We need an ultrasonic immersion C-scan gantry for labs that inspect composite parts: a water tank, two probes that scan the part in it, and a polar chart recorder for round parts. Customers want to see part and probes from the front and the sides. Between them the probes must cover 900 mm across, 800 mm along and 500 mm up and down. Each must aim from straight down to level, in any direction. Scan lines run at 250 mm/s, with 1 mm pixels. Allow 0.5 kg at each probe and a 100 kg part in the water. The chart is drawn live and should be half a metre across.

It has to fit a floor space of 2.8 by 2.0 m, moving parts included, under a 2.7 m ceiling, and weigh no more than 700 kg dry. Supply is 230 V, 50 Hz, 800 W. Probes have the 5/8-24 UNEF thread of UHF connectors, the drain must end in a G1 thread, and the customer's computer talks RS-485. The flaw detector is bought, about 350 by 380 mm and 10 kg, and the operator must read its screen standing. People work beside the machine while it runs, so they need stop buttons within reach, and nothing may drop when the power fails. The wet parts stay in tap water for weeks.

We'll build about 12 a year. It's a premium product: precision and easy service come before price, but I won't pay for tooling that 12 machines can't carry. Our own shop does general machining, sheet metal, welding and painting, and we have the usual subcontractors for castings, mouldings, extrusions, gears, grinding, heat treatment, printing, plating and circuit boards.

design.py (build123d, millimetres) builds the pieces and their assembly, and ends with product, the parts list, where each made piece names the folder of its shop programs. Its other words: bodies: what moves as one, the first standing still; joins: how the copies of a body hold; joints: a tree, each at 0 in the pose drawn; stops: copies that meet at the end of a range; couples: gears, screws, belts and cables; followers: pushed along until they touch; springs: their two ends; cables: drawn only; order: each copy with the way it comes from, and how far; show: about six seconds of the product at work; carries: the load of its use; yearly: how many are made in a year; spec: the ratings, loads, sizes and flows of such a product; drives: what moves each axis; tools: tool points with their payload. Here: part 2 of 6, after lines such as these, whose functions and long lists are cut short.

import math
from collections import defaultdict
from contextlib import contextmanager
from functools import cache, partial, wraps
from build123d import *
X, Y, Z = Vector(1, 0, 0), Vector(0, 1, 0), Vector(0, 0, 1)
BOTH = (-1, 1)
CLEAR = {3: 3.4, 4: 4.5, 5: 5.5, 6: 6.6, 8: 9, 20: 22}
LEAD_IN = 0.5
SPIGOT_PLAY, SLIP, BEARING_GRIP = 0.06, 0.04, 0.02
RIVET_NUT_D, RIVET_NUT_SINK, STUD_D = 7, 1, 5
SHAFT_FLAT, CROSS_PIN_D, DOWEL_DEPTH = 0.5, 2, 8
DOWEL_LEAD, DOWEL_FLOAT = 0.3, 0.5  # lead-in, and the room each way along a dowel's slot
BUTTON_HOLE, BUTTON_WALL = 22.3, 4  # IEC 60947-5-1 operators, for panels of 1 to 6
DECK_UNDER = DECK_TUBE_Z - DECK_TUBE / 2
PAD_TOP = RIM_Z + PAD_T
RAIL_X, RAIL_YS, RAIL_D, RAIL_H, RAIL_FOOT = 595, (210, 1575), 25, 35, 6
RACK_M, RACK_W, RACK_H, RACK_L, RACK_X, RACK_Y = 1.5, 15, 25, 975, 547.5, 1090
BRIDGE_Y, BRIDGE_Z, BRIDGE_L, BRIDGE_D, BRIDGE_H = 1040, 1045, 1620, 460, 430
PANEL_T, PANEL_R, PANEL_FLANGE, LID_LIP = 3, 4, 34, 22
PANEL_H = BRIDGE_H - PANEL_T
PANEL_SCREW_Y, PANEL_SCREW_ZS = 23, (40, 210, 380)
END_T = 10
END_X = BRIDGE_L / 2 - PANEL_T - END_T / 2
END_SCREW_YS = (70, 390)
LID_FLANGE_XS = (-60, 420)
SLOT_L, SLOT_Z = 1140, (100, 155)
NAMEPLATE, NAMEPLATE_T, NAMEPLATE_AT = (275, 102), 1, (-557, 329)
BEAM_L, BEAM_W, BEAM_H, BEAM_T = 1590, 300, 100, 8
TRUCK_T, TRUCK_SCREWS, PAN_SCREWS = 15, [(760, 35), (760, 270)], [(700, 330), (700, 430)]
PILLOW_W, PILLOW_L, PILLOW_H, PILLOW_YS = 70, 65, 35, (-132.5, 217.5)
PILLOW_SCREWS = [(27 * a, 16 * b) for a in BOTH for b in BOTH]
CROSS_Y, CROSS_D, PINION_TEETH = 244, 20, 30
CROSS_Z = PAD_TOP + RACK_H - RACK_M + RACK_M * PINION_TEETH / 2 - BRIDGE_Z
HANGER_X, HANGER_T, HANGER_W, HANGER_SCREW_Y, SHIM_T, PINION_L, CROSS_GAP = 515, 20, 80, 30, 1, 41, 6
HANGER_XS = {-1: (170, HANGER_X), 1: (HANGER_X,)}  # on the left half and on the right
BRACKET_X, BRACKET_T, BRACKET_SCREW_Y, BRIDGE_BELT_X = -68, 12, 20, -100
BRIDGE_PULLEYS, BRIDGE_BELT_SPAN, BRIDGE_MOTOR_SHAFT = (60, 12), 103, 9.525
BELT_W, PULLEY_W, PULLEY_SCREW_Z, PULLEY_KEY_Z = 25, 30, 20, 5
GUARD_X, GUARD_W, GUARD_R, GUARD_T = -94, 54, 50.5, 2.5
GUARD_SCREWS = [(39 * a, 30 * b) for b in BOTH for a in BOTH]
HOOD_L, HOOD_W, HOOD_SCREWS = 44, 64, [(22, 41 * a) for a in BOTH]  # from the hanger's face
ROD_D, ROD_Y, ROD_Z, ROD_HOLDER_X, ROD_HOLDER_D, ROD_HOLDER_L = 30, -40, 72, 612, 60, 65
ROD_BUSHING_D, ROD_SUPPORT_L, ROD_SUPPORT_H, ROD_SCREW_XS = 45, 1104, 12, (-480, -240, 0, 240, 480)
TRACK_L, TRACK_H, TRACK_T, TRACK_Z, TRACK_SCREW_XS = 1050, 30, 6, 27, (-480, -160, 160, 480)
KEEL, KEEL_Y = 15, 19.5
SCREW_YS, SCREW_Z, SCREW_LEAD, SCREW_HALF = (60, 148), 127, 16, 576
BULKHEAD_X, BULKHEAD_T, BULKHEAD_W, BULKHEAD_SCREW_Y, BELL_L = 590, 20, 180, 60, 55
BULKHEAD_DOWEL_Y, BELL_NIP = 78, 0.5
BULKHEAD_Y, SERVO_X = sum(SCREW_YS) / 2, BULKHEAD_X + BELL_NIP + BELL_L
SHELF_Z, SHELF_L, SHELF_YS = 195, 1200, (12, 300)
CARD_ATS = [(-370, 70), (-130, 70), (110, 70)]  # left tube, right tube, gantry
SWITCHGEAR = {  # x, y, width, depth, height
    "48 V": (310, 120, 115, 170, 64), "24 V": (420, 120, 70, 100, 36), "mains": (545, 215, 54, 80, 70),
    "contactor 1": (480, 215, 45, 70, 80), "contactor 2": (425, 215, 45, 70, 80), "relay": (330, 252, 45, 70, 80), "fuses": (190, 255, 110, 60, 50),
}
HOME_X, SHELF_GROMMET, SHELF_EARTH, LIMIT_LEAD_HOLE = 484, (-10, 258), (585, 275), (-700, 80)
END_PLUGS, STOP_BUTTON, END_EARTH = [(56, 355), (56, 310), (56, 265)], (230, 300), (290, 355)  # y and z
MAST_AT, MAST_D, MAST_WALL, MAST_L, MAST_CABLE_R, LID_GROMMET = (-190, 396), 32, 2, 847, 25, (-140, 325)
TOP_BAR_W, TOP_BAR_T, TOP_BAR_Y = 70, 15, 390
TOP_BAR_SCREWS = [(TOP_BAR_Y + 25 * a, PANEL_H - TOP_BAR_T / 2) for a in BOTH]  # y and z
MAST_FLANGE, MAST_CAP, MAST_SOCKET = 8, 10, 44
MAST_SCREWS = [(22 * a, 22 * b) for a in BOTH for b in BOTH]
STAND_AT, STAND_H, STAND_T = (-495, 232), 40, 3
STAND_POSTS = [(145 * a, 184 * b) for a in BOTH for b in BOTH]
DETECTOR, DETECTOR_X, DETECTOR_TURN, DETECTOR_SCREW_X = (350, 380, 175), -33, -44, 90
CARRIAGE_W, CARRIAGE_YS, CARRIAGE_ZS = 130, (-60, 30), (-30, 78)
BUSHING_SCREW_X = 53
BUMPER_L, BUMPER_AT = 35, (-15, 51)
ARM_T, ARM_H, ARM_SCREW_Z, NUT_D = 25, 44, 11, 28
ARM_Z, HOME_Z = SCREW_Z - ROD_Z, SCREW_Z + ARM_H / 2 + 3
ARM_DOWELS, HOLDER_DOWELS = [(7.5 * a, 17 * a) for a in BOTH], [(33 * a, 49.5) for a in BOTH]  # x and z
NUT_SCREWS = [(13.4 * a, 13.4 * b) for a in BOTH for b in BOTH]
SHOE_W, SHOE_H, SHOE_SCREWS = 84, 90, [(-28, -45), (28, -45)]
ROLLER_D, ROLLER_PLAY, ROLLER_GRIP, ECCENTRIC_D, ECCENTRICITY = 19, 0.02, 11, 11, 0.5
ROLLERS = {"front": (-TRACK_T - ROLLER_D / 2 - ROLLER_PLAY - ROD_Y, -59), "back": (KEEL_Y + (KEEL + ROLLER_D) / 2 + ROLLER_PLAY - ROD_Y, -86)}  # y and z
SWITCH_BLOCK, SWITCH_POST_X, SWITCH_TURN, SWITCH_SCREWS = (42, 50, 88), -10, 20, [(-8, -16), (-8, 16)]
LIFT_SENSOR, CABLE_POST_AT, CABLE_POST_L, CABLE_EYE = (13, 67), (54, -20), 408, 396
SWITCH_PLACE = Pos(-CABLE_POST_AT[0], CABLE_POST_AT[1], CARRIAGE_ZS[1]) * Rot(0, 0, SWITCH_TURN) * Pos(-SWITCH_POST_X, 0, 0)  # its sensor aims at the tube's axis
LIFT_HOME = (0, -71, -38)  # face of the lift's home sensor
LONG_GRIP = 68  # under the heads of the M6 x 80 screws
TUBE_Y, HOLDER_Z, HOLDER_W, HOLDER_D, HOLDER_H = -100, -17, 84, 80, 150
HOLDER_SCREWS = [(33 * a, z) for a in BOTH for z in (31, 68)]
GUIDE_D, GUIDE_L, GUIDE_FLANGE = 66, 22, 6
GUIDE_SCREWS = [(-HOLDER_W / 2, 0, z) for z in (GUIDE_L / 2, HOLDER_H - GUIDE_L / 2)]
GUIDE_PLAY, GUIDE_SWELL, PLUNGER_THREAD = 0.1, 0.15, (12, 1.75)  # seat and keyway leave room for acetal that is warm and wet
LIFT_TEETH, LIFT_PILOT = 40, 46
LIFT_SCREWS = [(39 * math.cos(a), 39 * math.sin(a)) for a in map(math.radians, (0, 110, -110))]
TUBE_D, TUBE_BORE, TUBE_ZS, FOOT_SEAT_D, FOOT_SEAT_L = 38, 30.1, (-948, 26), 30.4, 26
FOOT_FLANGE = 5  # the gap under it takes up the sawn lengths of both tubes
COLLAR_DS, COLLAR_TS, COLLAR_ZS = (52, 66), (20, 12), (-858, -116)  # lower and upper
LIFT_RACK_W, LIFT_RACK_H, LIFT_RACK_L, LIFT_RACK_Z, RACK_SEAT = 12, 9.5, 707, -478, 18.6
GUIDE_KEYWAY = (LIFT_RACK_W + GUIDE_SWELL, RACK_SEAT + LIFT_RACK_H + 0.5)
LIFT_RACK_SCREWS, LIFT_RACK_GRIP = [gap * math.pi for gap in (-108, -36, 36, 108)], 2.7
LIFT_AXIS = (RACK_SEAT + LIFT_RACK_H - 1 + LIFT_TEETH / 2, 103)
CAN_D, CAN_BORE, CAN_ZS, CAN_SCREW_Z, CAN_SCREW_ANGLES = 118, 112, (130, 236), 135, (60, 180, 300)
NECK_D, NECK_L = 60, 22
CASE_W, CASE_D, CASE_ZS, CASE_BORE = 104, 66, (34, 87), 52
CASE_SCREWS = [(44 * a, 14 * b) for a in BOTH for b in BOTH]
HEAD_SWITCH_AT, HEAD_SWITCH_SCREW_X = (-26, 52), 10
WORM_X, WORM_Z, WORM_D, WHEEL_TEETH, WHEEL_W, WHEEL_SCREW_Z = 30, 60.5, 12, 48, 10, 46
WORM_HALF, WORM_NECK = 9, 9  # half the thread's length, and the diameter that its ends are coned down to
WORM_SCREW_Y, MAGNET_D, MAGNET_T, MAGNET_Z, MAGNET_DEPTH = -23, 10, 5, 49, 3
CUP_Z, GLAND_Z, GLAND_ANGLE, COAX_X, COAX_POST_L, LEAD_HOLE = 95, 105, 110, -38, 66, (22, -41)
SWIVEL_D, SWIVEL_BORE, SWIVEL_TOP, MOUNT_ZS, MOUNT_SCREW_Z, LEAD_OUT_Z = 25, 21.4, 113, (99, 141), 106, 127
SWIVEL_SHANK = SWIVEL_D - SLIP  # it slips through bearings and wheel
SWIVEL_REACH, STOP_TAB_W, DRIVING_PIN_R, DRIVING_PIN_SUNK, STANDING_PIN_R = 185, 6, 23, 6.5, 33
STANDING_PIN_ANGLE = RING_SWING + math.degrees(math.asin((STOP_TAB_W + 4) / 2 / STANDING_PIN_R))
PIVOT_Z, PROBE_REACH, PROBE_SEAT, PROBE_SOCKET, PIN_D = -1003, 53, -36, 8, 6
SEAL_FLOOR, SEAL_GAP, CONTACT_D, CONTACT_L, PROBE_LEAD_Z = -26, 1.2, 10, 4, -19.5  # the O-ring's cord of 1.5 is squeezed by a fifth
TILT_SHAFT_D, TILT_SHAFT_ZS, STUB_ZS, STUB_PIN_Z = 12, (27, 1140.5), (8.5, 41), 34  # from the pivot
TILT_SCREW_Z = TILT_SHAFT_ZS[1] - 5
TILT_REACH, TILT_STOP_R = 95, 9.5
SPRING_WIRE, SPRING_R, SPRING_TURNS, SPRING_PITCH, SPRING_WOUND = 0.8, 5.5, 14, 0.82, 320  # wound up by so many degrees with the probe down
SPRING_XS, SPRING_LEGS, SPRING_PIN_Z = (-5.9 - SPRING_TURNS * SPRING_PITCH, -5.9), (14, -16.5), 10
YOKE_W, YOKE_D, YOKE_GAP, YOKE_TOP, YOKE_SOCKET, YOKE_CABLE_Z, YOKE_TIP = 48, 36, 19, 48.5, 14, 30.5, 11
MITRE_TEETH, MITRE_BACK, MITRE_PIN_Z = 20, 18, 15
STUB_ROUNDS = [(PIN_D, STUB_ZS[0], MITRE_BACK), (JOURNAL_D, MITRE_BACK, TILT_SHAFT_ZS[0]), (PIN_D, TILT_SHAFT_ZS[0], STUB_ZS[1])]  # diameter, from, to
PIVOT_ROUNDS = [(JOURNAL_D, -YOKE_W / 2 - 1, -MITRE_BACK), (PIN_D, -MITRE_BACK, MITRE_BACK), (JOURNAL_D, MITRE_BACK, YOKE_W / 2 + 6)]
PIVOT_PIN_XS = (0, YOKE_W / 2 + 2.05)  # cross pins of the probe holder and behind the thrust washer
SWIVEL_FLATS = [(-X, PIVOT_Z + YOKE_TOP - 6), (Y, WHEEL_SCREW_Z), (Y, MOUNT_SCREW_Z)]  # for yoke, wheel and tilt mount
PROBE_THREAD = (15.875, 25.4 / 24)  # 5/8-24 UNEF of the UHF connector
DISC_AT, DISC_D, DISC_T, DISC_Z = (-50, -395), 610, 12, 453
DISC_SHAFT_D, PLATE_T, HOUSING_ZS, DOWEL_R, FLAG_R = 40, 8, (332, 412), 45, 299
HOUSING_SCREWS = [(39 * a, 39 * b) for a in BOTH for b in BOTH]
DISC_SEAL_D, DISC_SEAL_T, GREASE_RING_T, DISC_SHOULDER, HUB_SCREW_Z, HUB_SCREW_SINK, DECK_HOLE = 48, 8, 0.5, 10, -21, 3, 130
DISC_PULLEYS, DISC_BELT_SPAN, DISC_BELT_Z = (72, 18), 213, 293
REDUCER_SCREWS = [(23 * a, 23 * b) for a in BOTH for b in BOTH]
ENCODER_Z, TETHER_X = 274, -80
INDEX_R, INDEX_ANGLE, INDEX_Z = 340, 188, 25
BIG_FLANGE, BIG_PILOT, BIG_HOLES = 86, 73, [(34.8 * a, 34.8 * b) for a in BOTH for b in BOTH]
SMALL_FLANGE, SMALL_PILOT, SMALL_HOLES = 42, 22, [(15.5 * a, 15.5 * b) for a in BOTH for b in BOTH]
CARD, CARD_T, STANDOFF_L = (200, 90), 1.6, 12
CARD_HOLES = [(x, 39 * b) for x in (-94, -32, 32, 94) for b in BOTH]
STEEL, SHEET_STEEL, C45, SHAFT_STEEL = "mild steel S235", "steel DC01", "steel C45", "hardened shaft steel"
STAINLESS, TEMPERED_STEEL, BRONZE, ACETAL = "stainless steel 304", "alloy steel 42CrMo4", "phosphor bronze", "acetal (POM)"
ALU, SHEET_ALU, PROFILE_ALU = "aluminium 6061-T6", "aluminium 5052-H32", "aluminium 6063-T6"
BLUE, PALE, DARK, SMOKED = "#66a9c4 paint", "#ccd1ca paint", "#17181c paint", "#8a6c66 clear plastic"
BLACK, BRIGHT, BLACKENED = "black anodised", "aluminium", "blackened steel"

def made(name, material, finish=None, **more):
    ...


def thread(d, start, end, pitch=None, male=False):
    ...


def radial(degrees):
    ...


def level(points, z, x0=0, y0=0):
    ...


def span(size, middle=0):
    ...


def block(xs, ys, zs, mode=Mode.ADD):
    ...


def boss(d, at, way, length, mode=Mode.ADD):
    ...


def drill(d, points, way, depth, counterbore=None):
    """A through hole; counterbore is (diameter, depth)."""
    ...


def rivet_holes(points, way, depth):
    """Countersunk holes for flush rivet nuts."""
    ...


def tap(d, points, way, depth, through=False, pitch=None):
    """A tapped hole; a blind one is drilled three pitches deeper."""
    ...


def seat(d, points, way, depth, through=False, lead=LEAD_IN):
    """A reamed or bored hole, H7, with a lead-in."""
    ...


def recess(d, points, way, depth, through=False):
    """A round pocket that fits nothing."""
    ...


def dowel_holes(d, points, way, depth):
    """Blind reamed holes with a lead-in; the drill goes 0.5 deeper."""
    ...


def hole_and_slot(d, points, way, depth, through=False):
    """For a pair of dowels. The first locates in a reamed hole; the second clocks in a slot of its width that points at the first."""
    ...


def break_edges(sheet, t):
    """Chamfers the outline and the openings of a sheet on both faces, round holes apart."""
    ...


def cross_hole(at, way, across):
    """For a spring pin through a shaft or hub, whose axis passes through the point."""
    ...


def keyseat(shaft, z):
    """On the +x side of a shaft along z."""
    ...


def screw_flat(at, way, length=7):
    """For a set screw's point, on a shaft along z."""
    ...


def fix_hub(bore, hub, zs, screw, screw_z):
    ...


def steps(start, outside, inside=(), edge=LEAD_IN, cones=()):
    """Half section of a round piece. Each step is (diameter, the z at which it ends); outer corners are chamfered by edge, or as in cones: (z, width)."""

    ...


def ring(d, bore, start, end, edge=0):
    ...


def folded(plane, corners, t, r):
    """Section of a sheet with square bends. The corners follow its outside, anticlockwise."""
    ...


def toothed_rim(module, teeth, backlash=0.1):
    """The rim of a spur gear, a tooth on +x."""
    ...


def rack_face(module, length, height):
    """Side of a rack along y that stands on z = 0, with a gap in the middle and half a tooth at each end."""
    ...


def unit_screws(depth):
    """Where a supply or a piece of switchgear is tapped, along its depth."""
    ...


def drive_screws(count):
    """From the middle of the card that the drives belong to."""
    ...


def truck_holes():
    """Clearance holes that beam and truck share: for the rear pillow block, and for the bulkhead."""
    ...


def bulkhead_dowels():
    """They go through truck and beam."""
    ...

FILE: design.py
@made("Truck", ALU, BRIGHT)
def make_truck():
    (inner, outer), nose, top = span(PILLOW_W, RAIL_X), PILLOW_YS[0] - PILLOW_L / 2, TRUCK_T / 2
    with BuildPart() as truck:
        with BuildSketch() as plan:
            Polygon((inner, nose), (outer, nose), (outer, 0), (BRIDGE_L / 2, 0), (BRIDGE_L / 2, BRIDGE_D), (inner, BRIDGE_D), align=None)
            with Locations((695, 150)):
                Rectangle(90, 200, mode=Mode.SUBTRACT)  # lightening
            fillet(plan.vertices(), 7)
        extrude(amount=top, both=True)
        pillow, bulkhead = truck_holes()
        drill(CLEAR[6], level(pillow + bulkhead, top) + level(PILLOW_SCREWS, top, RAIL_X, PILLOW_YS[0]), -Z, TRUCK_T)
        drill(CLEAR[5], [(END_X, y, top) for y in END_SCREW_YS], -Z, TRUCK_T)
        seat(6, [(RAIL_X, y, top) for y in PILLOW_YS], -Z, TRUCK_T, through=True, lead=DOWEL_LEAD)
        hole_and_slot(6, level(bulkhead_dowels(), top), -Z, TRUCK_T, through=True)
        tap(6, level(TRUCK_SCREWS, top), -Z, TRUCK_T, through=True)
        tap(5, level(PAN_SCREWS, top), -Z, TRUCK_T, through=True)
        break_edges(truck, TRUCK_T)
    return truck.part


def hanger_screws():
    return [(a * (x - HANGER_T / 2), CROSS_Y + b * HANGER_SCREW_Y) for a in BOTH for x in HANGER_XS[a] for b in BOTH]


def hood_screws():
    return [(a * (HANGER_X + x), CROSS_Y + y) for a in BOTH for x, y in HOOD_SCREWS]


def bracket_screws():
    return [(BRACKET_X - BRACKET_T / 2, CROSS_Y + a * BRACKET_SCREW_Y) for a in BOTH]


@made("Beam", ALU, BRIGHT)
def make_beam():  # a channel, open upward
    pillow, bulkhead = truck_holes()
    with BuildPart() as beam:
        block(span(BEAM_L), (PANEL_T, PANEL_T + BEAM_W), (0, BEAM_H))
        block(span(BEAM_L), (PANEL_T + BEAM_T, PANEL_T + BEAM_W - BEAM_T), (BEAM_T, BEAM_H), Mode.SUBTRACT)
        with BuildSketch():
            with Locations((BRIDGE_BELT_X, CROSS_Y)):
                RectangleRounded(PULLEY_W + 6, 90, 7)
        extrude(amount=BEAM_T, mode=Mode.SUBTRACT)
        ends = [(a * x, y) for a in BOTH for x, y in pillow + bulkhead + TRUCK_SCREWS]
        drill(CLEAR[6], level(ends + hanger_screws() + bracket_screws(), 0), Z, BEAM_T)
        drill(7.5, [(x, KEEL_Y, 0) for x in TRACK_SCREW_XS], Z, BEAM_T)  # wide, so that the keel is set against the rollers
        tap(5, level(GUARD_SCREWS, 0, GUARD_X, CROSS_Y) + level(hood_screws(), 0), Z, BEAM_T, through=True)
        for a in BOTH:
            hole_and_slot(6, [(a * x, y, 0) for x, y in bulkhead_dowels()], Z, BEAM_T, through=True)
        tap(12, [(*LIMIT_LEAD_HOLE, 0)], Z, BEAM_T, through=True, pitch=1.5)
        drill(CLEAR[5], [(x, PANEL_T, TRACK_Z + 8) for x in TRACK_SCREW_XS], Y, BEAM_T)
        drill(CLEAR[6], [(x, PANEL_T, ROD_Z) for x in ROD_SCREW_XS], Y, BEAM_T)
        tap(8, [(a * ROD_HOLDER_X, PANEL_T, ROD_Z) for a in BOTH], Y, BEAM_T, through=True)
    return beam.part


@made("Hanger", ALU, BLACK)
def make_hanger():
    top = -CROSS_Z - SHIM_T
    with BuildPart() as hanger:
        block((-HANGER_T, 0), span(HANGER_W), (-28, top))
        seat(42 - BEARING_GRIP, [(0, 0, 0)], -X, 12)
        recess(36, [(0, 0, 0)], -X, HANGER_T, through=True)
        tap(6, [(-HANGER_T / 2, a * HANGER_SCREW_Y, top) for a in BOTH], -Z, 14)
    return hanger.part


@made("Hanger shim", STAINLESS)
def make_hanger_shim():  # its thickness is chosen to set the pinion's backlash in the rack
    with BuildPart() as shim:
        with BuildSketch():
            RectangleRounded(HANGER_T, HANGER_W, 2)
            with Locations(*[(HANGER_T / 2, a * HANGER_SCREW_Y) for a in BOTH]):
                SlotCenterToCenter(HANGER_T, CLEAR[6], mode=Mode.SUBTRACT)
        extrude(amount=SHIM_T)
    return shim.part


@made("Cross shaft", C45, BLACKENED)
def make_cross_shaft():  # one of two halves; a new belt passes through the gap between them
    with BuildPart() as shaft:
        boss(CROSS_D - SLIP, (0, 0, CROSS_GAP / 2), Z, HANGER_X + PINION_L - CROSS_GAP / 2)
        for z in (-BRIDGE_BELT_X - PULLEY_KEY_Z, HANGER_X + PINION_L / 2):
            keyseat(CROSS_D, z)
    return shaft.part


def spur_gear(module, teeth, width, hub, bore, screw, screw_z):
    """Teeth from z = 0 to width, then the steps of the hub."""
    with BuildPart() as gear:
        revolve(steps(0, [(module * (teeth - 3), width), *hub], [(bore, hub[-1][1])], 0.3))
        fix_hub(bore, hub[0][0], (0, hub[-1][1]), screw, screw_z)
        extrude(toothed_rim(module, teeth), width, Z)
    return gear.part


@made("Bridge pinion", C45, BLACKENED)
def make_bridge_pinion():
    return spur_gear(RACK_M, PINION_TEETH, RACK_W + 2, [(36, PINION_L - 2), (25, PINION_L)], CROSS_D, 8, 28)


@made("Motor bracket", ALU, BRIGHT)
def make_motor_bracket():
    foot = BEAM_T - CROSS_Z - BRIDGE_BELT_SPAN
    with BuildPart() as bracket:
        block((-BRACKET_T, 0), span(92), (foot, 46))
        recess(BIG_PILOT + 7, [(0, 0, 0)], -X, BRACKET_T, through=True)
        with BuildSketch(Plane.YZ):
            with Locations(*BIG_HOLES):
                SlotCenterToCenter(6, CLEAR[5], rotation=90)  # to tension the belt
        extrude(amount=-BRACKET_T, mode=Mode.SUBTRACT)
        tap(6, [(-BRACKET_T / 2, a * BRACKET_SCREW_Y, foot) for a in BOTH], Z, 14)
    return bracket.part


@made("Belt guard", "PA12", "black plastic")
def make_belt_guard():  # one of two halves that close round the cross shaft and its pulley
    top, ears = -CROSS_Z, GUARD_SCREWS[:2]
    with BuildPart() as guard:
        for x, y in ears:
            block(span(22, x), span(18, y), (top - GUARD_T, top))
        for wall, mode in ((GUARD_T, Mode.ADD), (0, Mode.SUBTRACT)):
            with BuildSketch(Plane.YZ):
                with Locations((0, top)):
                    SlotCenterToCenter(2 * top, 2 * (GUARD_R + wall), rotation=90)
            extrude(amount=GUARD_W / 2 + wall, both=True, mode=mode)
        boss(CROSS_D + 5, (-GUARD_W, 0, 0), X, 2 * GUARD_W, Mode.SUBTRACT)
        split(bisect_by=Plane.XY.offset(top), keep=Keep.BOTTOM)
        split(bisect_by=Plane.XZ.offset(0.5))
        drill(CLEAR[5], level(ears, top), -Z, GUARD_T)
    return guard.part


@made("Pinion guard", "PA12", "black plastic")
def make_pinion_guard():  # closes on hanger and beam, and rides 3 over the rack
    top, bottom = -CROSS_Z, -29
    rack_top = PAD_TOP + RACK_H - BRIDGE_Z - CROSS_Z
    with BuildPart() as guard:
        for x, y in HOOD_SCREWS:
            block(span(22, x), span(20, y), (top - GUARD_T, top))
        block((0.5, HOOD_L), span(HOOD_W), (bottom, top))
        block((0, HOOD_L - 2), span(HOOD_W - 2 * GUARD_T), (bottom + GUARD_T, top), Mode.SUBTRACT)
        block(span(RACK_W + 4, RACK_X - HANGER_X), span(HOOD_W), (bottom, rack_top + 3), Mode.SUBTRACT)
        drill(CLEAR[5], level(HOOD_SCREWS, top), -Z, GUARD_T)
    return guard.part


# ---------------------------------------------------------------- Bridge housing


def bridge_panel():
    """A long side of the housing, with a flange at each end and one under the lid."""
    x, shoulder = BRIDGE_L / 2, PANEL_H - PANEL_T - PANEL_R - 2
    with BuildPart() as panel:
        extrude(folded(Plane.XY, [(-x, PANEL_FLANGE), (-x, 0), (x, 0), (x, PANEL_FLANGE)], PANEL_T, PANEL_R), shoulder)
        extrude(folded(Plane.YZ, [(PANEL_FLANGE, PANEL_H), (0, PANEL_H), (0, 0)], PANEL_T, PANEL_R), x - 40, both=True)
        for a in BOTH:
            drill(6, [(a * x, PANEL_SCREW_Y, z) for z in PANEL_SCREW_ZS], X * -a, PANEL_T)
    return panel.part


@made("Front panel", SHEET_ALU, BLUE)
def make_front_panel():
    with BuildPart() as panel:
        add(bridge_panel())
        with BuildSketch(Plane.XZ):
            with Locations((0, sum(SLOT_Z) / 2)):
                RectangleRounded(SLOT_L, SLOT_Z[1] - SLOT_Z[0], 3)
        extrude(amount=-PANEL_T, mode=Mode.SUBTRACT)
        drill(6, [(x, 0, TRACK_Z + 8) for x in TRACK_SCREW_XS], Y, PANEL_T)
        drill(7, [(x, 0, ROD_Z) for x in ROD_SCREW_XS], Y, PANEL_T)
        drill(CLEAR[8], [(a * ROD_HOLDER_X, 0, ROD_Z) for a in BOTH], Y, PANEL_T)
        rivet_holes([(x, PANEL_SCREW_Y, PANEL_H) for x in LID_FLANGE_XS], -Z, PANEL_T)
        break_edges(panel, PANEL_T)
    return panel.part


@made("Rear panel", SHEET_ALU, BLUE)
def make_rear_panel():  # comes off alone, for cards, supplies, motors and belt
    with BuildPart() as panel:
        add(bridge_panel())
        with BuildSketch(Plane.XZ):
            with Locations((0, 90), (0, 330)), GridLocations(60, 0, 16, 1):
                SlotOverall(80, 8, rotation=90)
        extrude(amount=-PANEL_T, mode=Mode.SUBTRACT)
        rivet_holes([(-x, PANEL_SCREW_Y, PANEL_H) for x in LID_FLANGE_XS], -Z, PANEL_T)
        break_edges(panel, PANEL_T)
    return panel.part


def end_plate():
    with BuildPart() as plate:
        block(span(END_T), (PANEL_T + PANEL_R, BRIDGE_D - PANEL_T - PANEL_R), (0, PANEL_H))
        tap(5, [(0, y, 0) for y in END_SCREW_YS], Z, 12)
        tap(5, [(0, y, PANEL_H) for y in END_SCREW_YS], -Z, 12)
        tap(5, [(END_T / 2, y, z) for y in (PANEL_SCREW_Y, BRIDGE_D - PANEL_SCREW_Y) for z in PANEL_SCREW_ZS], -X, END_T, through=True)
        drill(CLEAR[6], [(END_T / 2, *at) for at in TOP_BAR_SCREWS], -X, END_T)
    return plate.part


def button_pocket(side):
    """Thins an end plate from inside to what a stop button can clamp."""
    inside = (-side * END_T / 2, *STOP_BUTTON)
    recess(44, [inside], X * side, END_T - BUTTON_WALL)
    recess(BUTTON_HOLE, [inside], X * side, END_T, through=True)


@made("Left end plate", ALU, BLUE)
def make_left_end_plate():
    with BuildPart() as plate:
        add(end_plate())
        button_pocket(-1)
    return plate.part


@made("Right end plate", ALU, BLUE)
def make_right_end_plate():
    with BuildPart() as plate:
        add(end_plate())
        drill(16.3, [(END_T / 2, y, z) for y, z in END_PLUGS], -X, END_T)
        button_pocket(1)
        tap(5, [(END_T / 2, *END_EARTH)], -X, END_T, through=True)
    return plate.part


@made("Top bar", ALU, BRIGHT)
def make_top_bar():  # carries the mast, under the lid
    x = END_X - END_T / 2
    with BuildPart() as bar:
        block((-x, x), span(TOP_BAR_W, TOP_BAR_Y), (PANEL_H - TOP_BAR_T, PANEL_H))
        tap(5, level(MAST_SCREWS, PANEL_H, *MAST_AT), -Z, TOP_BAR_T, through=True)
        drill(11, level(STAND_POSTS[1::2], PANEL_H, *STAND_AT), -Z, TOP_BAR_T)  # for screw heads under the lid
        for a in BOTH:
            tap(6, [(a * x, *at) for at in TOP_BAR_SCREWS], X * -a, 14)
    return bar.part


@made("Floor pan", SHEET_ALU, BRIGHT)
def make_floor_pan():
    front, rear = PANEL_T + BEAM_W + 1, BRIDGE_D - PANEL_T - 1
    with BuildPart() as pan:
        extrude(folded(Plane.YZ, [(front, 25), (front, 0), (rear, 0), (rear, 25)], PANEL_T, PANEL_R), BEAM_L / 2, both=True)
        drill(6, [(a * x, y, 0) for a in BOTH for x, y in PAN_SCREWS], Z, PANEL_T)
    return pan.part


def lid_screws():
    return [*((a * END_X, y) for a in BOTH for y in END_SCREW_YS), *((x, y) for x in LID_FLANGE_XS for y in (PANEL_SCREW_Y, BRIDGE_D - PANEL_SCREW_Y))]


@made("Bridge lid", SHEET_ALU, BLUE)
def make_bridge_lid():
    front, lip = -PANEL_T - 0.5, PANEL_T - LID_LIP
    with BuildPart() as lid:
        extrude(folded(Plane.YZ, [(BRIDGE_D, PANEL_T), (front, PANEL_T), (front, lip)], PANEL_T, PANEL_R), BRIDGE_L / 2, both=True)
        drill(6, level(lid_screws(), 0) + level(MAST_SCREWS, 0, *MAST_AT) + level(STAND_POSTS, 0, *STAND_AT), Z, PANEL_T)
        drill(40, [(*LID_GROMMET, 0)], Z, PANEL_T)
        break_edges(lid, PANEL_T)
    return lid.part


@made("Nameplate", SHEET_ALU, "#dfe3e2 paint")
def make_nameplate():
    with BuildPart() as plate:
        with BuildSketch():
            RectangleRounded(*NAMEPLATE, 2)
        extrude(amount=NAMEPLATE_T)
        break_edges(plate, NAMEPLATE_T)
    return plate.part


def switchgear_screws():
    return [(x, y + along) for x, y, _, depth, _ in SWITCHGEAR.values() for along in unit_screws(depth)]


@made("Shelf", SHEET_ALU, BLACK)
def make_shelf():  # carries the electronics and cools the drives; its rear flange stiffens it
    front, rear = SHELF_YS
    with BuildPart() as shelf:
        extrude(folded(Plane.YZ, [(rear, BEAM_H + 2 - SHELF_Z), (rear, PANEL_T), (front, PANEL_T)], PANEL_T, PANEL_R), SHELF_L / 2, both=True)
        block(span(320, BRACKET_X), span(20, rear), (BEAM_H - SHELF_Z, -20), Mode.SUBTRACT)  # for a hand at the bridge motor and its belt
        drill(6, [(a * x, y, 0) for a in BOTH for x, y in truck_holes()[1]], Z, PANEL_T)
        drill(4.2, [at for card in CARD_ATS for at in level(CARD_HOLES, 0, *card)], Z, PANEL_T)
        drill(CLEAR[4], level(switchgear_screws(), 0) + [at for card in CARD_ATS for at in level(drive_screws(3), 0, *card)], Z, PANEL_T)
        drill(40, [(*SHELF_GROMMET, 0)], Z, PANEL_T)
        drill(STUD_D, [(*SHELF_EARTH, 0)], Z, PANEL_T)
        drill(8.4, [(a * HOME_X, BULKHEAD_Y, 0) for a in BOTH], Z, PANEL_T)
    return shelf.part


@made("Drive card", "FR4", "green plastic")
def make_drive_card():  # commands three drives by step and direction, reads their sensors, and switches a brake or the pen
    with BuildPart() as card:
        block(span(CARD[0]), span(CARD[1]), (0, CARD_T))
        drill(3.2, level(CARD_HOLES, 0), Z, CARD_T)
    return card.part


@made("Mast foot", ALU, BRIGHT)
def make_mast_foot():
    with BuildPart() as foot:
        revolve(steps(0, [(78, MAST_FLANGE), (44, 60)], [(24, MAST_FLANGE), (MAST_D + 0.2, 60)]))
        drill(CLEAR[5], level(MAST_SCREWS, 0), Z, MAST_FLANGE)
        tap(6, [(0, 22, 40)], -Y, 7, through=True)
    return foot.part


@made("Mast", STAINLESS)
def make_mast():
    with BuildPart() as mast:
        revolve(ring(MAST_D, MAST_D - 2 * MAST_WALL, 0, MAST_L))
    return mast.part


@made("Mast head", ALU, BRIGHT)
def make_mast_head():
    with BuildPart() as head:
        revolve(steps(-MAST_SOCKET, [(66, MAST_CAP)], [(MAST_D + 0.2, 0), (0, MAST_CAP)], 1))
        tap(8, [(0, 0, MAST_CAP)], -Z, MAST_CAP, through=True)
        drill(9, [radial(60 * k) * MAST_CABLE_R - Z * MAST_SOCKET for k in range(6)], Z, MAST_SOCKET + MAST_CAP)
        tap(6, [(0, 33, -20)], -Y, 18, through=True)
    return head.part


@made("Mast tip", ALU, BRIGHT)
def make_mast_tip():
    with BuildPart() as tip:
        boss(16, (0, 0, 0), Z, 88)
        tap(8, [(0, 0, 0)], Z, 17)
    return tip.part


@made("Stand post", ALU, BRIGHT)
def make_stand_post():
    with BuildPart() as post:
        revolve(steps(0, [(22, STAND_H)]))
        tap(5, [(0, 0, 0)], Z, 10)
        tap(5, [(0, 0, STAND_H)], -Z, 10)
    return post.part


def detector_screws():
    return [X * DETECTOR_X + radial(DETECTOR_TURN) * DETECTOR_SCREW_X * a for a in BOTH]


@made("Detector tray", SHEET_ALU, BLACK)
def make_detector_tray():
    with BuildPart() as tray:
        extrude(folded(Plane.YZ, [(212, 4 - STAND_H), (212, STAND_T), (-200, STAND_T)], STAND_T, PANEL_R), 170, both=True)
        drill(CLEAR[5], level(STAND_POSTS, 0) + detector_screws(), Z, STAND_T)
        break_edges(tray, STAND_T)
    return tray.part


# ---------------------------------------------------------------- Carriage guides and drives


@made("Guide rod", SHAFT_STEEL, BLACKENED)
def make_guide_rod():
    with BuildPart() as rod:
        boss(ROD_D, (-ROD_HOLDER_X - 24, 0, 0), X, 2 * (ROD_HOLDER_X + 24))
        drill(CLEAR[8], [(a * ROD_HOLDER_X, -ROD_D / 2, 0) for a in BOTH], Y, ROD_D)
        tap(6, [(x, ROD_D / 2, 0) for x in ROD_SCREW_XS], -Y, 12)
    return rod.part


@made("Rod support", ALU, BLACK)
def make_rod_support():  # ties the rod to the beam, so that the tubes' weight doesn't bow it
    depth = -ROD_Y - ROD_D / 2
    with BuildPart() as support:
        block(span(ROD_SUPPORT_L), (-depth, 0), span(ROD_SUPPORT_H))
        drill(CLEAR[6], [(x, 0, 0) for x in ROD_SCREW_XS], -Y, depth)
    return support.part


@made("Rod holder", ALU, BLACK)
def make_rod_holder():
    with BuildPart() as holder:
        revolve(steps(0, [(ROD_HOLDER_D, ROD_HOLDER_L)], [(CLEAR[8], ROD_HOLDER_L - 3), (26, ROD_HOLDER_L)], 1))
        seat(ROD_D + 0.05, [(ROD_HOLDER_D / 2, 0, -ROD_Y)], -X, ROD_HOLDER_D, through=True, lead=0)
    return holder.part


@made("Track", TEMPERED_STEEL, "zinc steel")
def make_track():
    with BuildPart() as track:
        block(span(TRACK_L), (-TRACK_T, 0), span(TRACK_H))
        tap(5, [(x, 0, 8) for x in TRACK_SCREW_XS], -Y, TRACK_T, through=True)  # above the roller's path
    return track.part


@made("Keel", TEMPERED_STEEL, BLACKENED)
def make_keel():
    with BuildPart() as keel:
        block(span(TRACK_L), span(KEEL), (-KEEL, 0))
        tap(6, [(x, 0, 0) for x in TRACK_SCREW_XS], -Z, KEEL, through=True)
    return keel.part


@made("Bulkhead", ALU, BLACK)
def make_bulkhead():
    axes, foot, top = [y - BULKHEAD_Y for y in SCREW_YS], BEAM_T - SCREW_Z, SHELF_Z - SCREW_Z
    with BuildPart() as bulkhead:
        block((-BULKHEAD_T, 0), span(BULKHEAD_W), (foot, top))
        seat(28, [(0, y, 0) for y in axes], -X, BULKHEAD_X - SCREW_HALF)
        recess(23, [(0, y, 0) for y in axes], -X, BULKHEAD_T, through=True)
        recess(44, [(0, 28 * a, -78) for a in BOTH], -X, BULKHEAD_T, through=True)
        tap(5, [(0, axis + y, z) for axis in axes for y, z in BIG_HOLES], -X, 12)
        tap(6, [(-BULKHEAD_T / 2, a * BULKHEAD_SCREW_Y, foot) for a in BOTH], Z, 14)
        dowel_holes(6 - BEARING_GRIP, [(-BULKHEAD_T / 2, a * BULKHEAD_DOWEL_Y, foot) for a in BOTH], Z, 10)
        tap(5, [(-BULKHEAD_T / 2, a * BULKHEAD_SCREW_Y, top) for a in BOTH], -Z, 10)
    return bulkhead.part


@made("Motor bell", ALU, BLACK)
def make_motor_bell():  # centres on the fixed bearings and clamps their outer rings, with a gap to the bulkhead
    with BuildPart() as bell:
        block(span(BIG_FLANGE), span(BIG_FLANGE), (0, BELL_L))
        seat(BIG_PILOT, [(0, 0, BELL_L)], -Z, 3)
        recess(50, [(0, 0, BELL_L)], -Z, BELL_L - 10)
        seat(28, [(0, 0, 0)], Z, 2 - BELL_NIP, lead=0.3)
        recess(24, [(0, 0, 0)], Z, 10, through=True)
        recess(32, [(0, BIG_FLANGE / 2, 31)], -Y, 25, through=True)  # for the coupling's screws
        drill(CLEAR[5], level(BIG_HOLES, BELL_L), -Z, BELL_L)
    return bell.part


@made("Carriage", ALU, BLACK)
def make_carriage():
    (front, rear), (bottom, top) = CARRIAGE_YS, CARRIAGE_ZS
    sunk = (11, rear - front - LONG_GRIP)
    with BuildPart() as carriage:
        block(span(CARRIAGE_W), CARRIAGE_YS, CARRIAGE_ZS)
        seat(ROD_BUSHING_D, [(-CARRIAGE_W / 2, 0, 0)], X, CARRIAGE_W, through=True)
        block(span(CARRIAGE_W), (rear - 10, rear), span(20), Mode.SUBTRACT)
        recess(11, [(a * BUSHING_SCREW_X, front, 0) for a in BOTH], Y, 22)
        tap(6, [(a * BUSHING_SCREW_X, front + 22, 0) for a in BOTH], Y, 16.5, through=True)
        drill(CLEAR[6], [(x, rear, z) for x, z in HOLDER_SCREWS], -Y, rear - front, sunk)
        drill(CLEAR[6], [(0, front, ARM_Z + a * ARM_SCREW_Z) for a in BOTH], Y, rear - front, sunk)
        tap(6, level(SHOE_SCREWS, bottom), Z, 14)
        tap(6, [(SWITCH_PLACE * Pos(*at)).position for at in SWITCH_SCREWS], -Z, 14)
        dowel_holes(4 - BEARING_GRIP, [(x, rear, ARM_Z + z) for x, z in ARM_DOWELS], -Y, 5)
        dowel_holes(6 - BEARING_GRIP, [(x, front, z) for x, z in HOLDER_DOWELS], Y, DOWEL_DEPTH)
        tap(8, [(a * CABLE_POST_AT[0], CABLE_POST_AT[1], top) for a in BOTH], -Z, 14)
        tap(6, [(-CARRIAGE_W / 2, *BUMPER_AT)], X, 12)
    return carriage.part


@made("Drive arm", ALU, BLACK)
def make_drive_arm():  # the nut floats in one bore until it is tightened, the other clears the second screw
    axes = [y - ROD_Y - CARRIAGE_YS[1] for y in SCREW_YS]
    with BuildPart() as arm:
        block(span(ARM_T), (0, axes[1] + 28), span(ARM_H))
        seat(NUT_D + 1, [(ARM_T / 2, y, 0) for y in axes], -X, ARM_T, through=True)
        tap(5, [(ARM_T / 2, axis + y, z) for axis in axes for y, z in NUT_SCREWS], -X, ARM_T, through=True)
        tap(6, [(0, 0, a * ARM_SCREW_Z) for a in BOTH], Y, 14)
        hole_and_slot(4, [(x, 0, z) for x, z in ARM_DOWELS], Y, 6)
    return arm.part


@made("Roller shoe", ALU, BLACK, threads=[thread(8, *((0, CARRIAGE_YS[0] + y, LIFT_HOME[2]) for y in (0, 16)), 1)])
def make_roller_shoe():
    front, top = CARRIAGE_YS[0], CARRIAGE_ZS[0]
    with BuildPart() as shoe:
        block(span(SHOE_W), (front, front + 30), (top - SHOE_H, top))
        for y, z in ROLLERS.values():
            block(span(SHOE_W), (front, round(y) + 13), (top - SHOE_H, z - 2))
            boss(16, (ECCENTRICITY, y, z), -Z, 2)
        for y, z in ROLLERS.values():
            recess(19, [(0, y, top - SHOE_H)], Z, z - ROLLER_GRIP - top + SHOE_H)
            seat(ECCENTRIC_D, [(ECCENTRICITY, y, z - ROLLER_GRIP)], Z, ROLLER_GRIP, through=True, lead=0)
        recess(10, [(0, front + 30, LIFT_HOME[2])], -Y, 14)
        tap(8, [(0, front, LIFT_HOME[2])], Y, 16, through=True, pitch=1)
        drill(CLEAR[6], level(SHOE_SCREWS, top - SHOE_H), Z, SHOE_H, counterbore=(11, SHOE_H - LONG_GRIP))
    return shoe.part


@made("Switch block", ALU, BLACK, threads=[thread(8, *((LIFT_SENSOR[0], y - SWITCH_BLOCK[1] / 2, LIFT_SENSOR[1]) for y in (0, 16)), 1)])
def make_switch_block():
    (w, depth, h), (x, z) = SWITCH_BLOCK, LIFT_SENSOR
    with BuildPart() as holder:
        block(span(w), span(depth), (0, h))
        drill(CLEAR[6], level(SWITCH_SCREWS, h), -Z, h, counterbore=(11, h - LONG_GRIP))
        drill(17, [(SWITCH_POST_X, 0, h)], -Z, h)
        recess(10, [(x, depth / 2, z)], -Y, depth - 16)
        tap(8, [(x, -depth / 2, z)], Y, 16, through=True, pitch=1)
    return holder.part


@made("Cable post", ALU, BRIGHT)
def make_cable_post():
    with BuildPart() as post:
        boss(16, (0, 0, 0), Z, CABLE_POST_L)
        tap(8, [(0, 0, 0)], Z, 15)
        drill(8, [(0, 8, CABLE_EYE)], -Y, 16)
    return post.part

@made("Tube holder", ALU, BLACK)
def make_tube_holder():
    (x, z), front = LIFT_AXIS, -HOLDER_D / 2
    r = HOLDER_H - z
    with BuildPart() as holder:
        with BuildSketch(Plane.XZ) as outline:
            with BuildLine():
                Polyline((x, z + r), (-HOLDER_W / 2, z + r), (-HOLDER_W / 2, 0), (HOLDER_W / 2, 0), (HOLDER_W / 2, z - r - 20), (x + r * math.sin(math.radians(45)), z - r * math.cos(math.radians(45))))
                CenterArc((x, z), r, -45, 135)
            make_face()
            fillet(outline.vertices().sort_by_distance((HOLDER_W / 2, z - r - 20, 0))[0], 12)
        extrude(amount=HOLDER_D / 2, both=True)
        for end, way in ((0, Z), (HOLDER_H, -Z)):
            seat(GUIDE_D, [(0, 0, end)], way, GUIDE_L + 1)
            recess(60, [(0, 0, end)], way, HOLDER_H / 2, through=True)
        seat(LIFT_PILOT, [(x, front, z)], Y, 49)
        tap(5, [(x + u, front, z + v) for u, v in LIFT_SCREWS], Y, 10)
        tap(6, [(u, -front, v - HOLDER_Z) for u, v in HOLDER_SCREWS], -Y, 14)
        drill(CLEAR[5], GUIDE_SCREWS, X, 10)
        hole_and_slot(6, [(u, -front, v - HOLDER_Z) for u, v in HOLDER_DOWELS], -Y, DOWEL_DEPTH + 1)
        tap(PLUNGER_THREAD[0], [(0, front, v) for _, _, v in GUIDE_SCREWS], Y, 8, through=True, pitch=PLUNGER_THREAD[1])
    return holder.part


@made("Guide bush", ACETAL, "black plastic")
def make_guide_bush():  # its keyway takes the rack and keeps the tube from turning
    with BuildPart() as bush:
        revolve(steps(-GUIDE_L, [(GUIDE_D - GUIDE_SWELL, 0), (74, GUIDE_FLANGE)], [(TUBE_D + GUIDE_PLAY, GUIDE_FLANGE)]))
        block((0, GUIDE_KEYWAY[1]), span(GUIDE_KEYWAY[0]), (-GUIDE_L, GUIDE_FLANGE), Mode.SUBTRACT)
        tap(5, [(-GUIDE_D / 2, 0, -GUIDE_L / 2)], X, 15, through=True)
        drill(13, [(0, -GUIDE_D / 2, -GUIDE_L / 2)], Y, GUIDE_D)  # for the plunger, either way up
    return bush.part


@made("Lift pinion", BRONZE)
def make_lift_pinion():
    return spur_gear(1, LIFT_TEETH, LIFT_RACK_W, [(28, 26)], 12, 6, 19)


# ---------------------------------------------------------------- Search tube, head and wrist


@made("Search tube", STAINLESS)
def make_search_tube():  # ground from 38.1 x 4 tube
    foot, top = TUBE_ZS
    with BuildPart() as tube:
        revolve(steps(foot, [(TUBE_D, top)], [(FOOT_SEAT_D, foot + FOOT_SEAT_L), (TUBE_BORE, top)], 0))
        block((RACK_SEAT, TUBE_D), span(TUBE_D), span(LIFT_RACK_L + 2, LIFT_RACK_Z), Mode.SUBTRACT)
        tap(3, [(RACK_SEAT, 0, LIFT_RACK_Z + z) for z in LIFT_RACK_SCREWS], -X, 3.8, through=True)
    return tube.part


@made("Lift rack", STAINLESS)
def make_lift_rack():
    with BuildPart() as rack:
        extrude(Pos(-LIFT_RACK_W / 2, 0, 0) * rack_face(1, LIFT_RACK_L, LIFT_RACK_H), LIFT_RACK_W, X, clean=False)
        drill(CLEAR[3], [(0, y, LIFT_RACK_H) for y in LIFT_RACK_SCREWS], -Z, LIFT_RACK_H, counterbore=(6, LIFT_RACK_H - LIFT_RACK_GRIP))
    return rack.part


def stop_collar(d, t):
    with BuildPart() as collar:
        revolve(ring(d, TUBE_D + SPIGOT_PLAY, 0, t, LEAD_IN))
        tap(6, [(0, d / 2, t / 2)], -Y, (d - TUBE_D) / 2 + 1, through=True)
    return collar.part


@made("Stop collar", ALU, BLACK)
def make_stop_collar():
    return stop_collar(COLLAR_DS[1], COLLAR_TS[1])


@made("Home collar", STAINLESS)
def make_home_collar():  # ends the way up, and faces the home sensor for the last 15 of it
    return stop_collar(COLLAR_DS[0], COLLAR_TS[0])


@made("Foot bush", ACETAL, "black plastic")
def make_foot_bush():  # the yoke under its flange keeps it in; the bore allows for pressing and swelling
    with BuildPart() as bush:
        revolve(steps(-FOOT_FLANGE, [(TUBE_D - 0.2, 0), (FOOT_SEAT_D + 0.08, FOOT_SEAT_L - 2)], [(SWIVEL_D + 0.2, FOOT_SEAT_L - 2)]))
    return bush.part


@made("Head flange", ALU, BLACK)
def make_head_flange():
    top = CASE_ZS[0]
    with BuildPart() as flange:
        revolve(steps(0, [(NECK_D, NECK_L), (CAN_D, top), (CASE_BORE - SPIGOT_PLAY, top + 2)], [(TUBE_D + SPIGOT_PLAY, TUBE_ZS[1]), (33, top - 5), (37 - BEARING_GRIP, top + 2)]))
        tap(5, level(CASE_SCREWS, top), -Z, top - NECK_L, through=True)
        for way in (X, Y):
            tap(6, [way * NECK_D / 2 + Z * NECK_L / 2], -way, 12, through=True)
    return flange.part


@made("Worm case", ALU, BLACK)
def make_worm_case():
    front, top, h = -CASE_D / 2, CASE_ZS[1], CASE_ZS[1] - CASE_ZS[0]
    with BuildPart() as case:
        block(span(CASE_W), span(CASE_D), CASE_ZS)
        fillet(case.edges().filter_by(Axis.Z), 3)
        seat(CASE_BORE, [(0, 0, top)], -Z, h, through=True)
        drill(CLEAR[5], level(CASE_SCREWS, top), -Z, h)
        seat(SMALL_PILOT, [(WORM_X, front, WORM_Z)], Y, 2.5)
        seat(16 + SLIP, [(WORM_X, front, WORM_Z)], Y, CASE_D, through=True, lead=0)
        tap(3, [(WORM_X + x, front, WORM_Z + z) for x, z in SMALL_HOLES], Y, 7)
        tap(3, [(HEAD_SWITCH_AT[0] + a * HEAD_SWITCH_SCREW_X, front, HEAD_SWITCH_AT[1]) for a in BOTH], Y, 7)
        drill(8, [(0, -front, WHEEL_SCREW_Z)], -Y, 8)  # for the wheel's set screw
        drill(4, [(CASE_W / 2, WORM_SCREW_Y, WORM_Z)], -X, 15)  # for the worm's
    return case.part


@made("Worm", C45, "steel")
def make_worm():  # module 1, one start, right hand
    root, tip, slope = WORM_D / 2 - 1.25, WORM_D / 2 + 1.2, math.tan(math.radians(20))
    low, high = (math.pi / 4 + (r - WORM_D / 2) * slope for r in (root, tip))
    with BuildPart() as turn:
        with BuildLine():
            Helix(math.pi, math.pi, WORM_D / 2)
        with BuildSketch(Plane.XZ):
            Polygon((root, -low), (tip, -high), (tip, high), (root, low), align=None)
        sweep(is_frenet=True)
    with BuildPart() as worm:
        outside = [(WORM_D + 2, -17), (WORM_NECK, -WORM_HALF), (WORM_D + 2, WORM_HALF), (8, 14), (5 - SLIP, 19)]
        ends = [(a * WORM_HALF, (WORM_D + 2 - WORM_NECK) / 2) for a in BOTH]  # to below the root, so that the thread runs out without a feather
        revolve(steps(-30, outside, [(5, -12), (0, 19)], 0.3, ends))
        tap(3, [(WORM_D / 2 + 1, 0, WORM_SCREW_Y)], -X, 5.5, through=True)
        for k in range(-4, 4):
            with Locations((0, 0, k * math.pi)):
                add(turn.part, mode=Mode.SUBTRACT)
    return worm.part


@made("Worm wheel", BRONZE)
def make_worm_wheel():  # its teeth lean by the worm's lead angle
    end, twist = (CASE_ZS[1] - CASE_ZS[0]) / 2 - 2, math.degrees(WHEEL_W / WORM_D / (WHEEL_TEETH / 2))
    with BuildPart() as wheel:
        revolve(steps(-end, [(28.5, 1 - end), (38, -WHEEL_W / 2), (WHEEL_TEETH - 3, WHEEL_W / 2), (38, end - 1), (28.5, end)], [(SWIVEL_D, end)], 0.3))
        tap(5, [(0, 19, WHEEL_SCREW_Z - WORM_Z)], -Y, 7.5, through=True)
        recess(MAGNET_D + 0.1, [(0, -19, MAGNET_Z - WORM_Z)], Y, MAGNET_DEPTH)
        rim = Pos(0, 0, -WHEEL_W / 2) * Rot(0, 0, -twist / 2) * toothed_rim(1, WHEEL_TEETH, 0.05)
        add(Solid.extrude_linear_with_rotation(rim, (0, 0, 0), Z * WHEEL_W, twist))
    return wheel.part


def standing_pins():
    return [radial(a * STANDING_PIN_ANGLE) * STANDING_PIN_R + Z * CUP_Z for a in BOTH]


@made("Can base", ALU, BLACK)
def make_can_base():
    bottom, top = CASE_ZS[1], CAN_ZS[0]
    with BuildPart() as base:
        outside = [(CASE_BORE - SPIGOT_PLAY, bottom), (CAN_D, 114), (CAN_D - 3, 117), (CAN_D, top), (CAN_BORE - 0.1, top + 10)]
        revolve(steps(bottom - 2, outside, [(37 - BEARING_GRIP, bottom + 5), (33, CUP_Z), (103, top + 10)]))
        drill(CLEAR[5], level(CASE_SCREWS, bottom), Z, CUP_Z - bottom)
        drill(6, [(a * LEAD_HOLE[0], LEAD_HOLE[1], bottom) for a in BOTH], Z, CUP_Z - bottom)
        seat(4 - BEARING_GRIP, standing_pins(), -Z, CUP_Z - bottom, through=True, lead=0.3)
        tap(12, [radial(GLAND_ANGLE) * CAN_D / 2 + Z * GLAND_Z], -radial(GLAND_ANGLE), 8.5, through=True, pitch=1.5)
        for angle in CAN_SCREW_ANGLES:
            tap(3, [radial(angle) * CAN_BORE / 2 + Z * CAN_SCREW_Z], -radial(angle), 5, through=True)
        drill(4, [(CAN_BORE / 2, 0, PIVOT_Z + TILT_SCREW_Z)], -X, 5)  # for the key to the tilt shaft's set screw; the can covers it
    return base.part


@made("Can", ALU, BLACK)
def make_can():
    with BuildPart() as can:
        revolve(ring(CAN_D, CAN_BORE, *CAN_ZS, 0.8))
        for angle in CAN_SCREW_ANGLES:
            drill(CLEAR[3], [radial(angle) * CAN_D / 2 + Z * CAN_SCREW_Z], -radial(angle), 4)
    return can.part


@made("Can lid", ALU, BLACK)
def make_can_lid():
    with BuildPart() as lid:
        revolve(steps(-6, [(CAN_BORE - SPIGOT_PLAY, 0), (CAN_D, 4), (28, 18)], edge=1))
        tap(10, [(COAX_X, 0, 4)], -Z, 10, through=True, pitch=1)
    return lid.part


@made("Stop ring", "brass C260", "brass")
def make_stop_ring():  # the tilt mount's pin carries its tab against one of two standing pins, so the swivel ends just past a full turn
    with BuildPart() as stop:
        with BuildSketch() as outline:
            Circle(19)
            Rectangle(STANDING_PIN_R + 3, STOP_TAB_W, align=(Align.MIN, Align.CENTER))
            fillet(outline.vertices().filter_by(lambda v: v.X > 0), 1)
        extrude(amount=3)
        drill(SWIVEL_D + 0.3, [(0, 0, 0)], Z, 3)
    return stop.part


@made("Swivel tube", STAINLESS)
def make_swivel_tube():  # ground from 25.4 x 2 tube
    with BuildPart() as tube:
        revolve(ring(SWIVEL_SHANK, SWIVEL_BORE, PIVOT_Z + YOKE_TOP - YOKE_SOCKET, SWIVEL_TOP))
        for way, z in SWIVEL_FLATS:
            screw_flat(way * SWIVEL_D / 2 + Z * z, way)
    return tube.part


@made("Tilt mount", ALU, BRIGHT)
def make_tilt_mount():
    bottom, top = MOUNT_ZS
    with BuildPart() as mount:
        revolve(steps(bottom, [(54, top)], [(SWIVEL_D, SWIVEL_TOP), (SMALL_PILOT, top)]))
        tap(3, level(SMALL_HOLES, top), -Z, 7)
        tap(5, [(0, 27, MOUNT_SCREW_Z)], -Y, 15.5, through=True)
        drill(14, [(-27, 0, LEAD_OUT_Z)], X, 20)  # the probe's lead leaves here
        drill(5, [(27, 0, PIVOT_Z + TILT_SCREW_Z)], -X, 17)  # for the tilt shaft's set screw, with the probe down
        dowel_holes(4 - BEARING_GRIP, [(-DRIVING_PIN_R, 0, bottom)], Z, DRIVING_PIN_SUNK)
    return mount.part


@made("Tilt shaft", STAINLESS)
def make_tilt_shaft():  # with its ends it twists 1 degree under 1.9 Nm
    foot, top = TILT_SHAFT_ZS
    with BuildPart() as shaft:
        boss(TILT_SHAFT_D, (0, 0, foot), Z, top - foot)
        dowel_holes(PIN_D, [(0, 0, foot)], Z, STUB_ZS[1] - foot + 0.5)
        dowel_holes(PIN_D, [(0, 0, top)], -Z, 11)
        cross_hole(Z * STUB_PIN_Z, Y, TILT_SHAFT_D)
        tap(4, [(TILT_SHAFT_D / 2, 0, TILT_SCREW_Z)], -X, 4, through=True)
    return shaft.part


@made("Tilt stub", STAINLESS)
def make_tilt_stub():  # the tilt shaft's wet end
    with BuildPart() as stub:
        for d, start, end in STUB_ROUNDS:
            boss(d, (0, 0, start), Z, end - start)
        for z in (MITRE_PIN_Z, STUB_PIN_Z):
            cross_hole(Z * z, Y, PIN_D)
    return stub.part


def finger_way(tilt=0):
    """The cross pin of the driven mitre gear stands out this way, as the finger of the tilt's stops."""
    return (-Z).rotate(Axis.X, 180 / MITRE_TEETH + tilt)


def cheek_pins():
    """Where dowels enter the yoke: the spring's anchor on the left, the two stops on the right."""
    beside = math.degrees(math.asin((CROSS_PIN_D + 3.04) / 2 / TILT_STOP_R))
    anchor = Vector(-YOKE_W / 2, -SPRING_R - (SPRING_WIRE + 3) / 2, SPRING_PIN_Z)
    return {-1: [anchor], 1: [X * YOKE_W / 2 + finger_way(a * (TILT_REACH + beside)) * TILT_STOP_R for a in BOTH]}


@made("Pivot pin", STAINLESS)
def make_pivot_pin():
    with BuildPart() as pin:
        for d, start, end in PIVOT_ROUNDS:
            boss(d, (start, 0, 0), X, end - start)
        for x in PIVOT_PIN_XS:
            cross_hole(X * x, Y, PIN_D)
        cross_hole(X * MITRE_PIN_Z, finger_way(), PIN_D)
    return pin.part


@made("Tilt spring", "stainless spring steel 301", "stainless steel")
def make_tilt_spring():  # 31 to 57 Nmm over the range keep mitres and gearbox on one flank
    with BuildPart() as spring:
        with BuildSketch(Plane.YZ.offset(SPRING_XS[0] - SPRING_WIRE / 2 - 0.02)):
            Circle(SPRING_R + SPRING_WIRE / 2 + 0.02)
            Circle(SPRING_R - SPRING_WIRE / 2 - 0.02, mode=Mode.SUBTRACT)
        extrude(amount=SPRING_TURNS * SPRING_PITCH + SPRING_WIRE + 0.04)
        for x, z in zip(SPRING_XS, SPRING_LEGS):
            boss(SPRING_WIRE, (x, -SPRING_R, min(z, 0)), Z, abs(z))
    return spring.part


@made("Yoke", STAINLESS)
def make_yoke():
    shoulder = YOKE_TOP - YOKE_SOCKET + 1
    with BuildPart() as yoke:
        block(span(YOKE_W), span(YOKE_D), (-YOKE_TIP, shoulder))
        boss(YOKE_D - 1, (0, 0, shoulder), Z, YOKE_TOP - shoulder)
        block(span(2 * YOKE_GAP), span(YOKE_D), (-YOKE_TIP, YOKE_GAP), Mode.SUBTRACT)
        seat(SWIVEL_D, [(0, 0, YOKE_TOP)], -Z, YOKE_SOCKET)
        recess(21, [(0, 0, YOKE_TOP)], -Z, YOKE_TOP - YOKE_GAP - 7)
        seat(8, [(0, 0, YOKE_GAP + 7)], -Z, 7, through=True, lead=0)
        seat(8, [(-YOKE_W / 2, 0, 0)], X, YOKE_W, through=True, lead=0.3)
        drill(6, [(-YOKE_W / 2, 0, YOKE_CABLE_Z)], X, 15)
        tap(4, [((1 - YOKE_D) / 2, 0, YOKE_TOP - 6)], X, 5.5, through=True)
        for a, points in cheek_pins().items():
            seat(3 - BEARING_GRIP, points, X * -a, YOKE_W / 2 - YOKE_GAP, through=True, lead=0.3)
    return yoke.part


@made("Probe holder", STAINLESS, threads=[thread(PROBE_THREAD[0], (0, 0, PROBE_SEAT), (0, 0, PROBE_SEAT + PROBE_SOCKET), PROBE_THREAD[1])])
def make_probe_holder():  # shell of a waterproof UHF plug, 5/8-24 UNEF; only the lead's sealed hole opens into it
    with BuildPart() as holder:
        revolve(steps(PROBE_SEAT, [(20, -13), (10.5, 5)], [(PROBE_THREAD[0], PROBE_SEAT + PROBE_SOCKET), (14.8, SEAL_FLOOR), (0, 5)], 0.8))
        recess(CONTACT_D, [(0, 0, SEAL_FLOOR)], Z, CONTACT_L)
        recess(8, [(0, 0, SEAL_FLOOR)], Z, 9)
        seat(PIN_D, [(5.25, 0, 0)], -X, 10.5, through=True, lead=0)
        cross_hole(Vector(), Y, 10.5)
        recess(SPRING_WIRE + 0.2, [(SPRING_XS[1], -SPRING_R, -13)], -Z, 4.3)
        drill(4, [(-10, 0, PROBE_LEAD_Z)], X, 7)
    return holder.part


# ---------------------------------------------------------------- Polar recorder


@made("Bearing plate", STEEL, DARK)
def make_bearing_plate():
    with BuildPart() as plate:
        block((TETHER_X - 25, DISC_BELT_SPAN + 55), span(230), (-PLATE_T, 0))
        fillet(plate.edges().filter_by(Axis.Z), 8)
        drill(85.4, [(0, 0, 0)], -Z, PLATE_T)
        tap(6, level(HOUSING_SCREWS, 0), -Z, PLATE_T, through=True)
        drill(CLEAR[5], [(TETHER_X, 0, 0)], -Z, PLATE_T)
        with BuildSketch():
            with Locations(*level(REDUCER_SCREWS, 0, DISC_BELT_SPAN)):
                SlotOverall(14, CLEAR[6])  # to tension the belt
        extrude(amount=-PLATE_T, mode=Mode.SUBTRACT)
    return plate.part


@made("Bearing housing", ALU, BRIGHT)
def make_bearing_housing():
    (bottom, top), bore = (z - DECK_UNDER for z in HOUSING_ZS), 68 - 2 * BEARING_GRIP
    with BuildPart() as housing:
        revolve(steps(bottom, [(85, 0), (128, top + DISC_SEAL_T)], [(bore, bottom + 19), (61, top - 19), (bore, top + DISC_SEAL_T)]))
        drill(CLEAR[6], level(HOUSING_SCREWS, 0), Z, top + DISC_SEAL_T)
    return housing.part


@made("Disc shaft", C45, "steel", threads=[thread(DISC_SHAFT_D, (0, 0, -93), (0, 0, -79), 1.5, male=True)])
def make_disc_shaft():  # z from the upper bearing
    with BuildPart() as shaft:
        revolve(steps(-160, [(15, -136), (30, -93), (DISC_SHAFT_D, -79), (37, -75), (DISC_SHAFT_D, -20), (DISC_SHAFT_D + 2 * BEARING_GRIP, 0), (DISC_SEAL_D, DISC_SHOULDER), (DISC_SHAFT_D - 0.03, 32)]))
        keyseat(30, DISC_BELT_Z + PULLEY_KEY_Z - HOUSING_ZS[1])
        recess(8.2, [(DISC_SHAFT_D / 2, 0, DISC_Z + HUB_SCREW_Z - HOUSING_ZS[1])], -X, HUB_SCREW_SINK)  # the hub's screw stands in it
        tap(8, [(0, 0, 32)], -Z, 18)
    return shaft.part


@made("Disc hub", ALU, BRIGHT)
def make_disc_hub():
    bottom = HOUSING_ZS[1] + DISC_SHOULDER - DISC_Z
    with BuildPart() as hub:
        revolve(steps(bottom, [(64, -10), (118, 0), (30 - SPIGOT_PLAY, 4)], [(DISC_SHAFT_D, -8), (CLEAR[8], 4)]))
        seat(6 - BEARING_GRIP, [(DOWEL_R, 0, 0)], -Z, 10, through=True, lead=0.3)
        tap(8, [(32, 0, HUB_SCREW_Z)], -X, 13, through=True)
    return hub.part


@made("Disc", ALU, "#e2e7e2 paint")
def make_disc():
    with BuildPart() as disc:
        boss(DISC_D, (0, 0, 0), Z, DISC_T)
        seat(30, [(0, 0, 0)], Z, 5)
        drill(CLEAR[8], [(0, 0, 0)], Z, DISC_T)
        recess(6.2, [(DOWEL_R, 0, 0)], Z, 7)
        tap(6, [radial(INDEX_ANGLE) * FLAG_R], Z, DISC_T, through=True)
        break_edges(disc, DISC_T)
    return disc.part


@made("Tether post", ALU, BRIGHT)
def make_tether_post():  # holds the encoder's case
    length = DECK_UNDER - PLATE_T - ENCODER_Z
    with BuildPart() as post:
        boss(12, (0, 0, 0), Z, length)
        tap(5, [(0, 0, 0)], Z, 12)
        tap(5, [(0, 0, length)], -Z, 12)
    return post.part


@made("Index holder", ALU, BLACK)
def make_index_holder():
    with BuildPart() as holder:
        block(span(20), span(36), (0, INDEX_Z))
        boss(36, (-10, 0, INDEX_Z), X, 20)
        tap(8, [(10, 0, INDEX_Z)], -X, 20, through=True, pitch=1)
        tap(4, [(0, 11 * a, 0) for a in BOTH], Z, 9)
    return holder.part
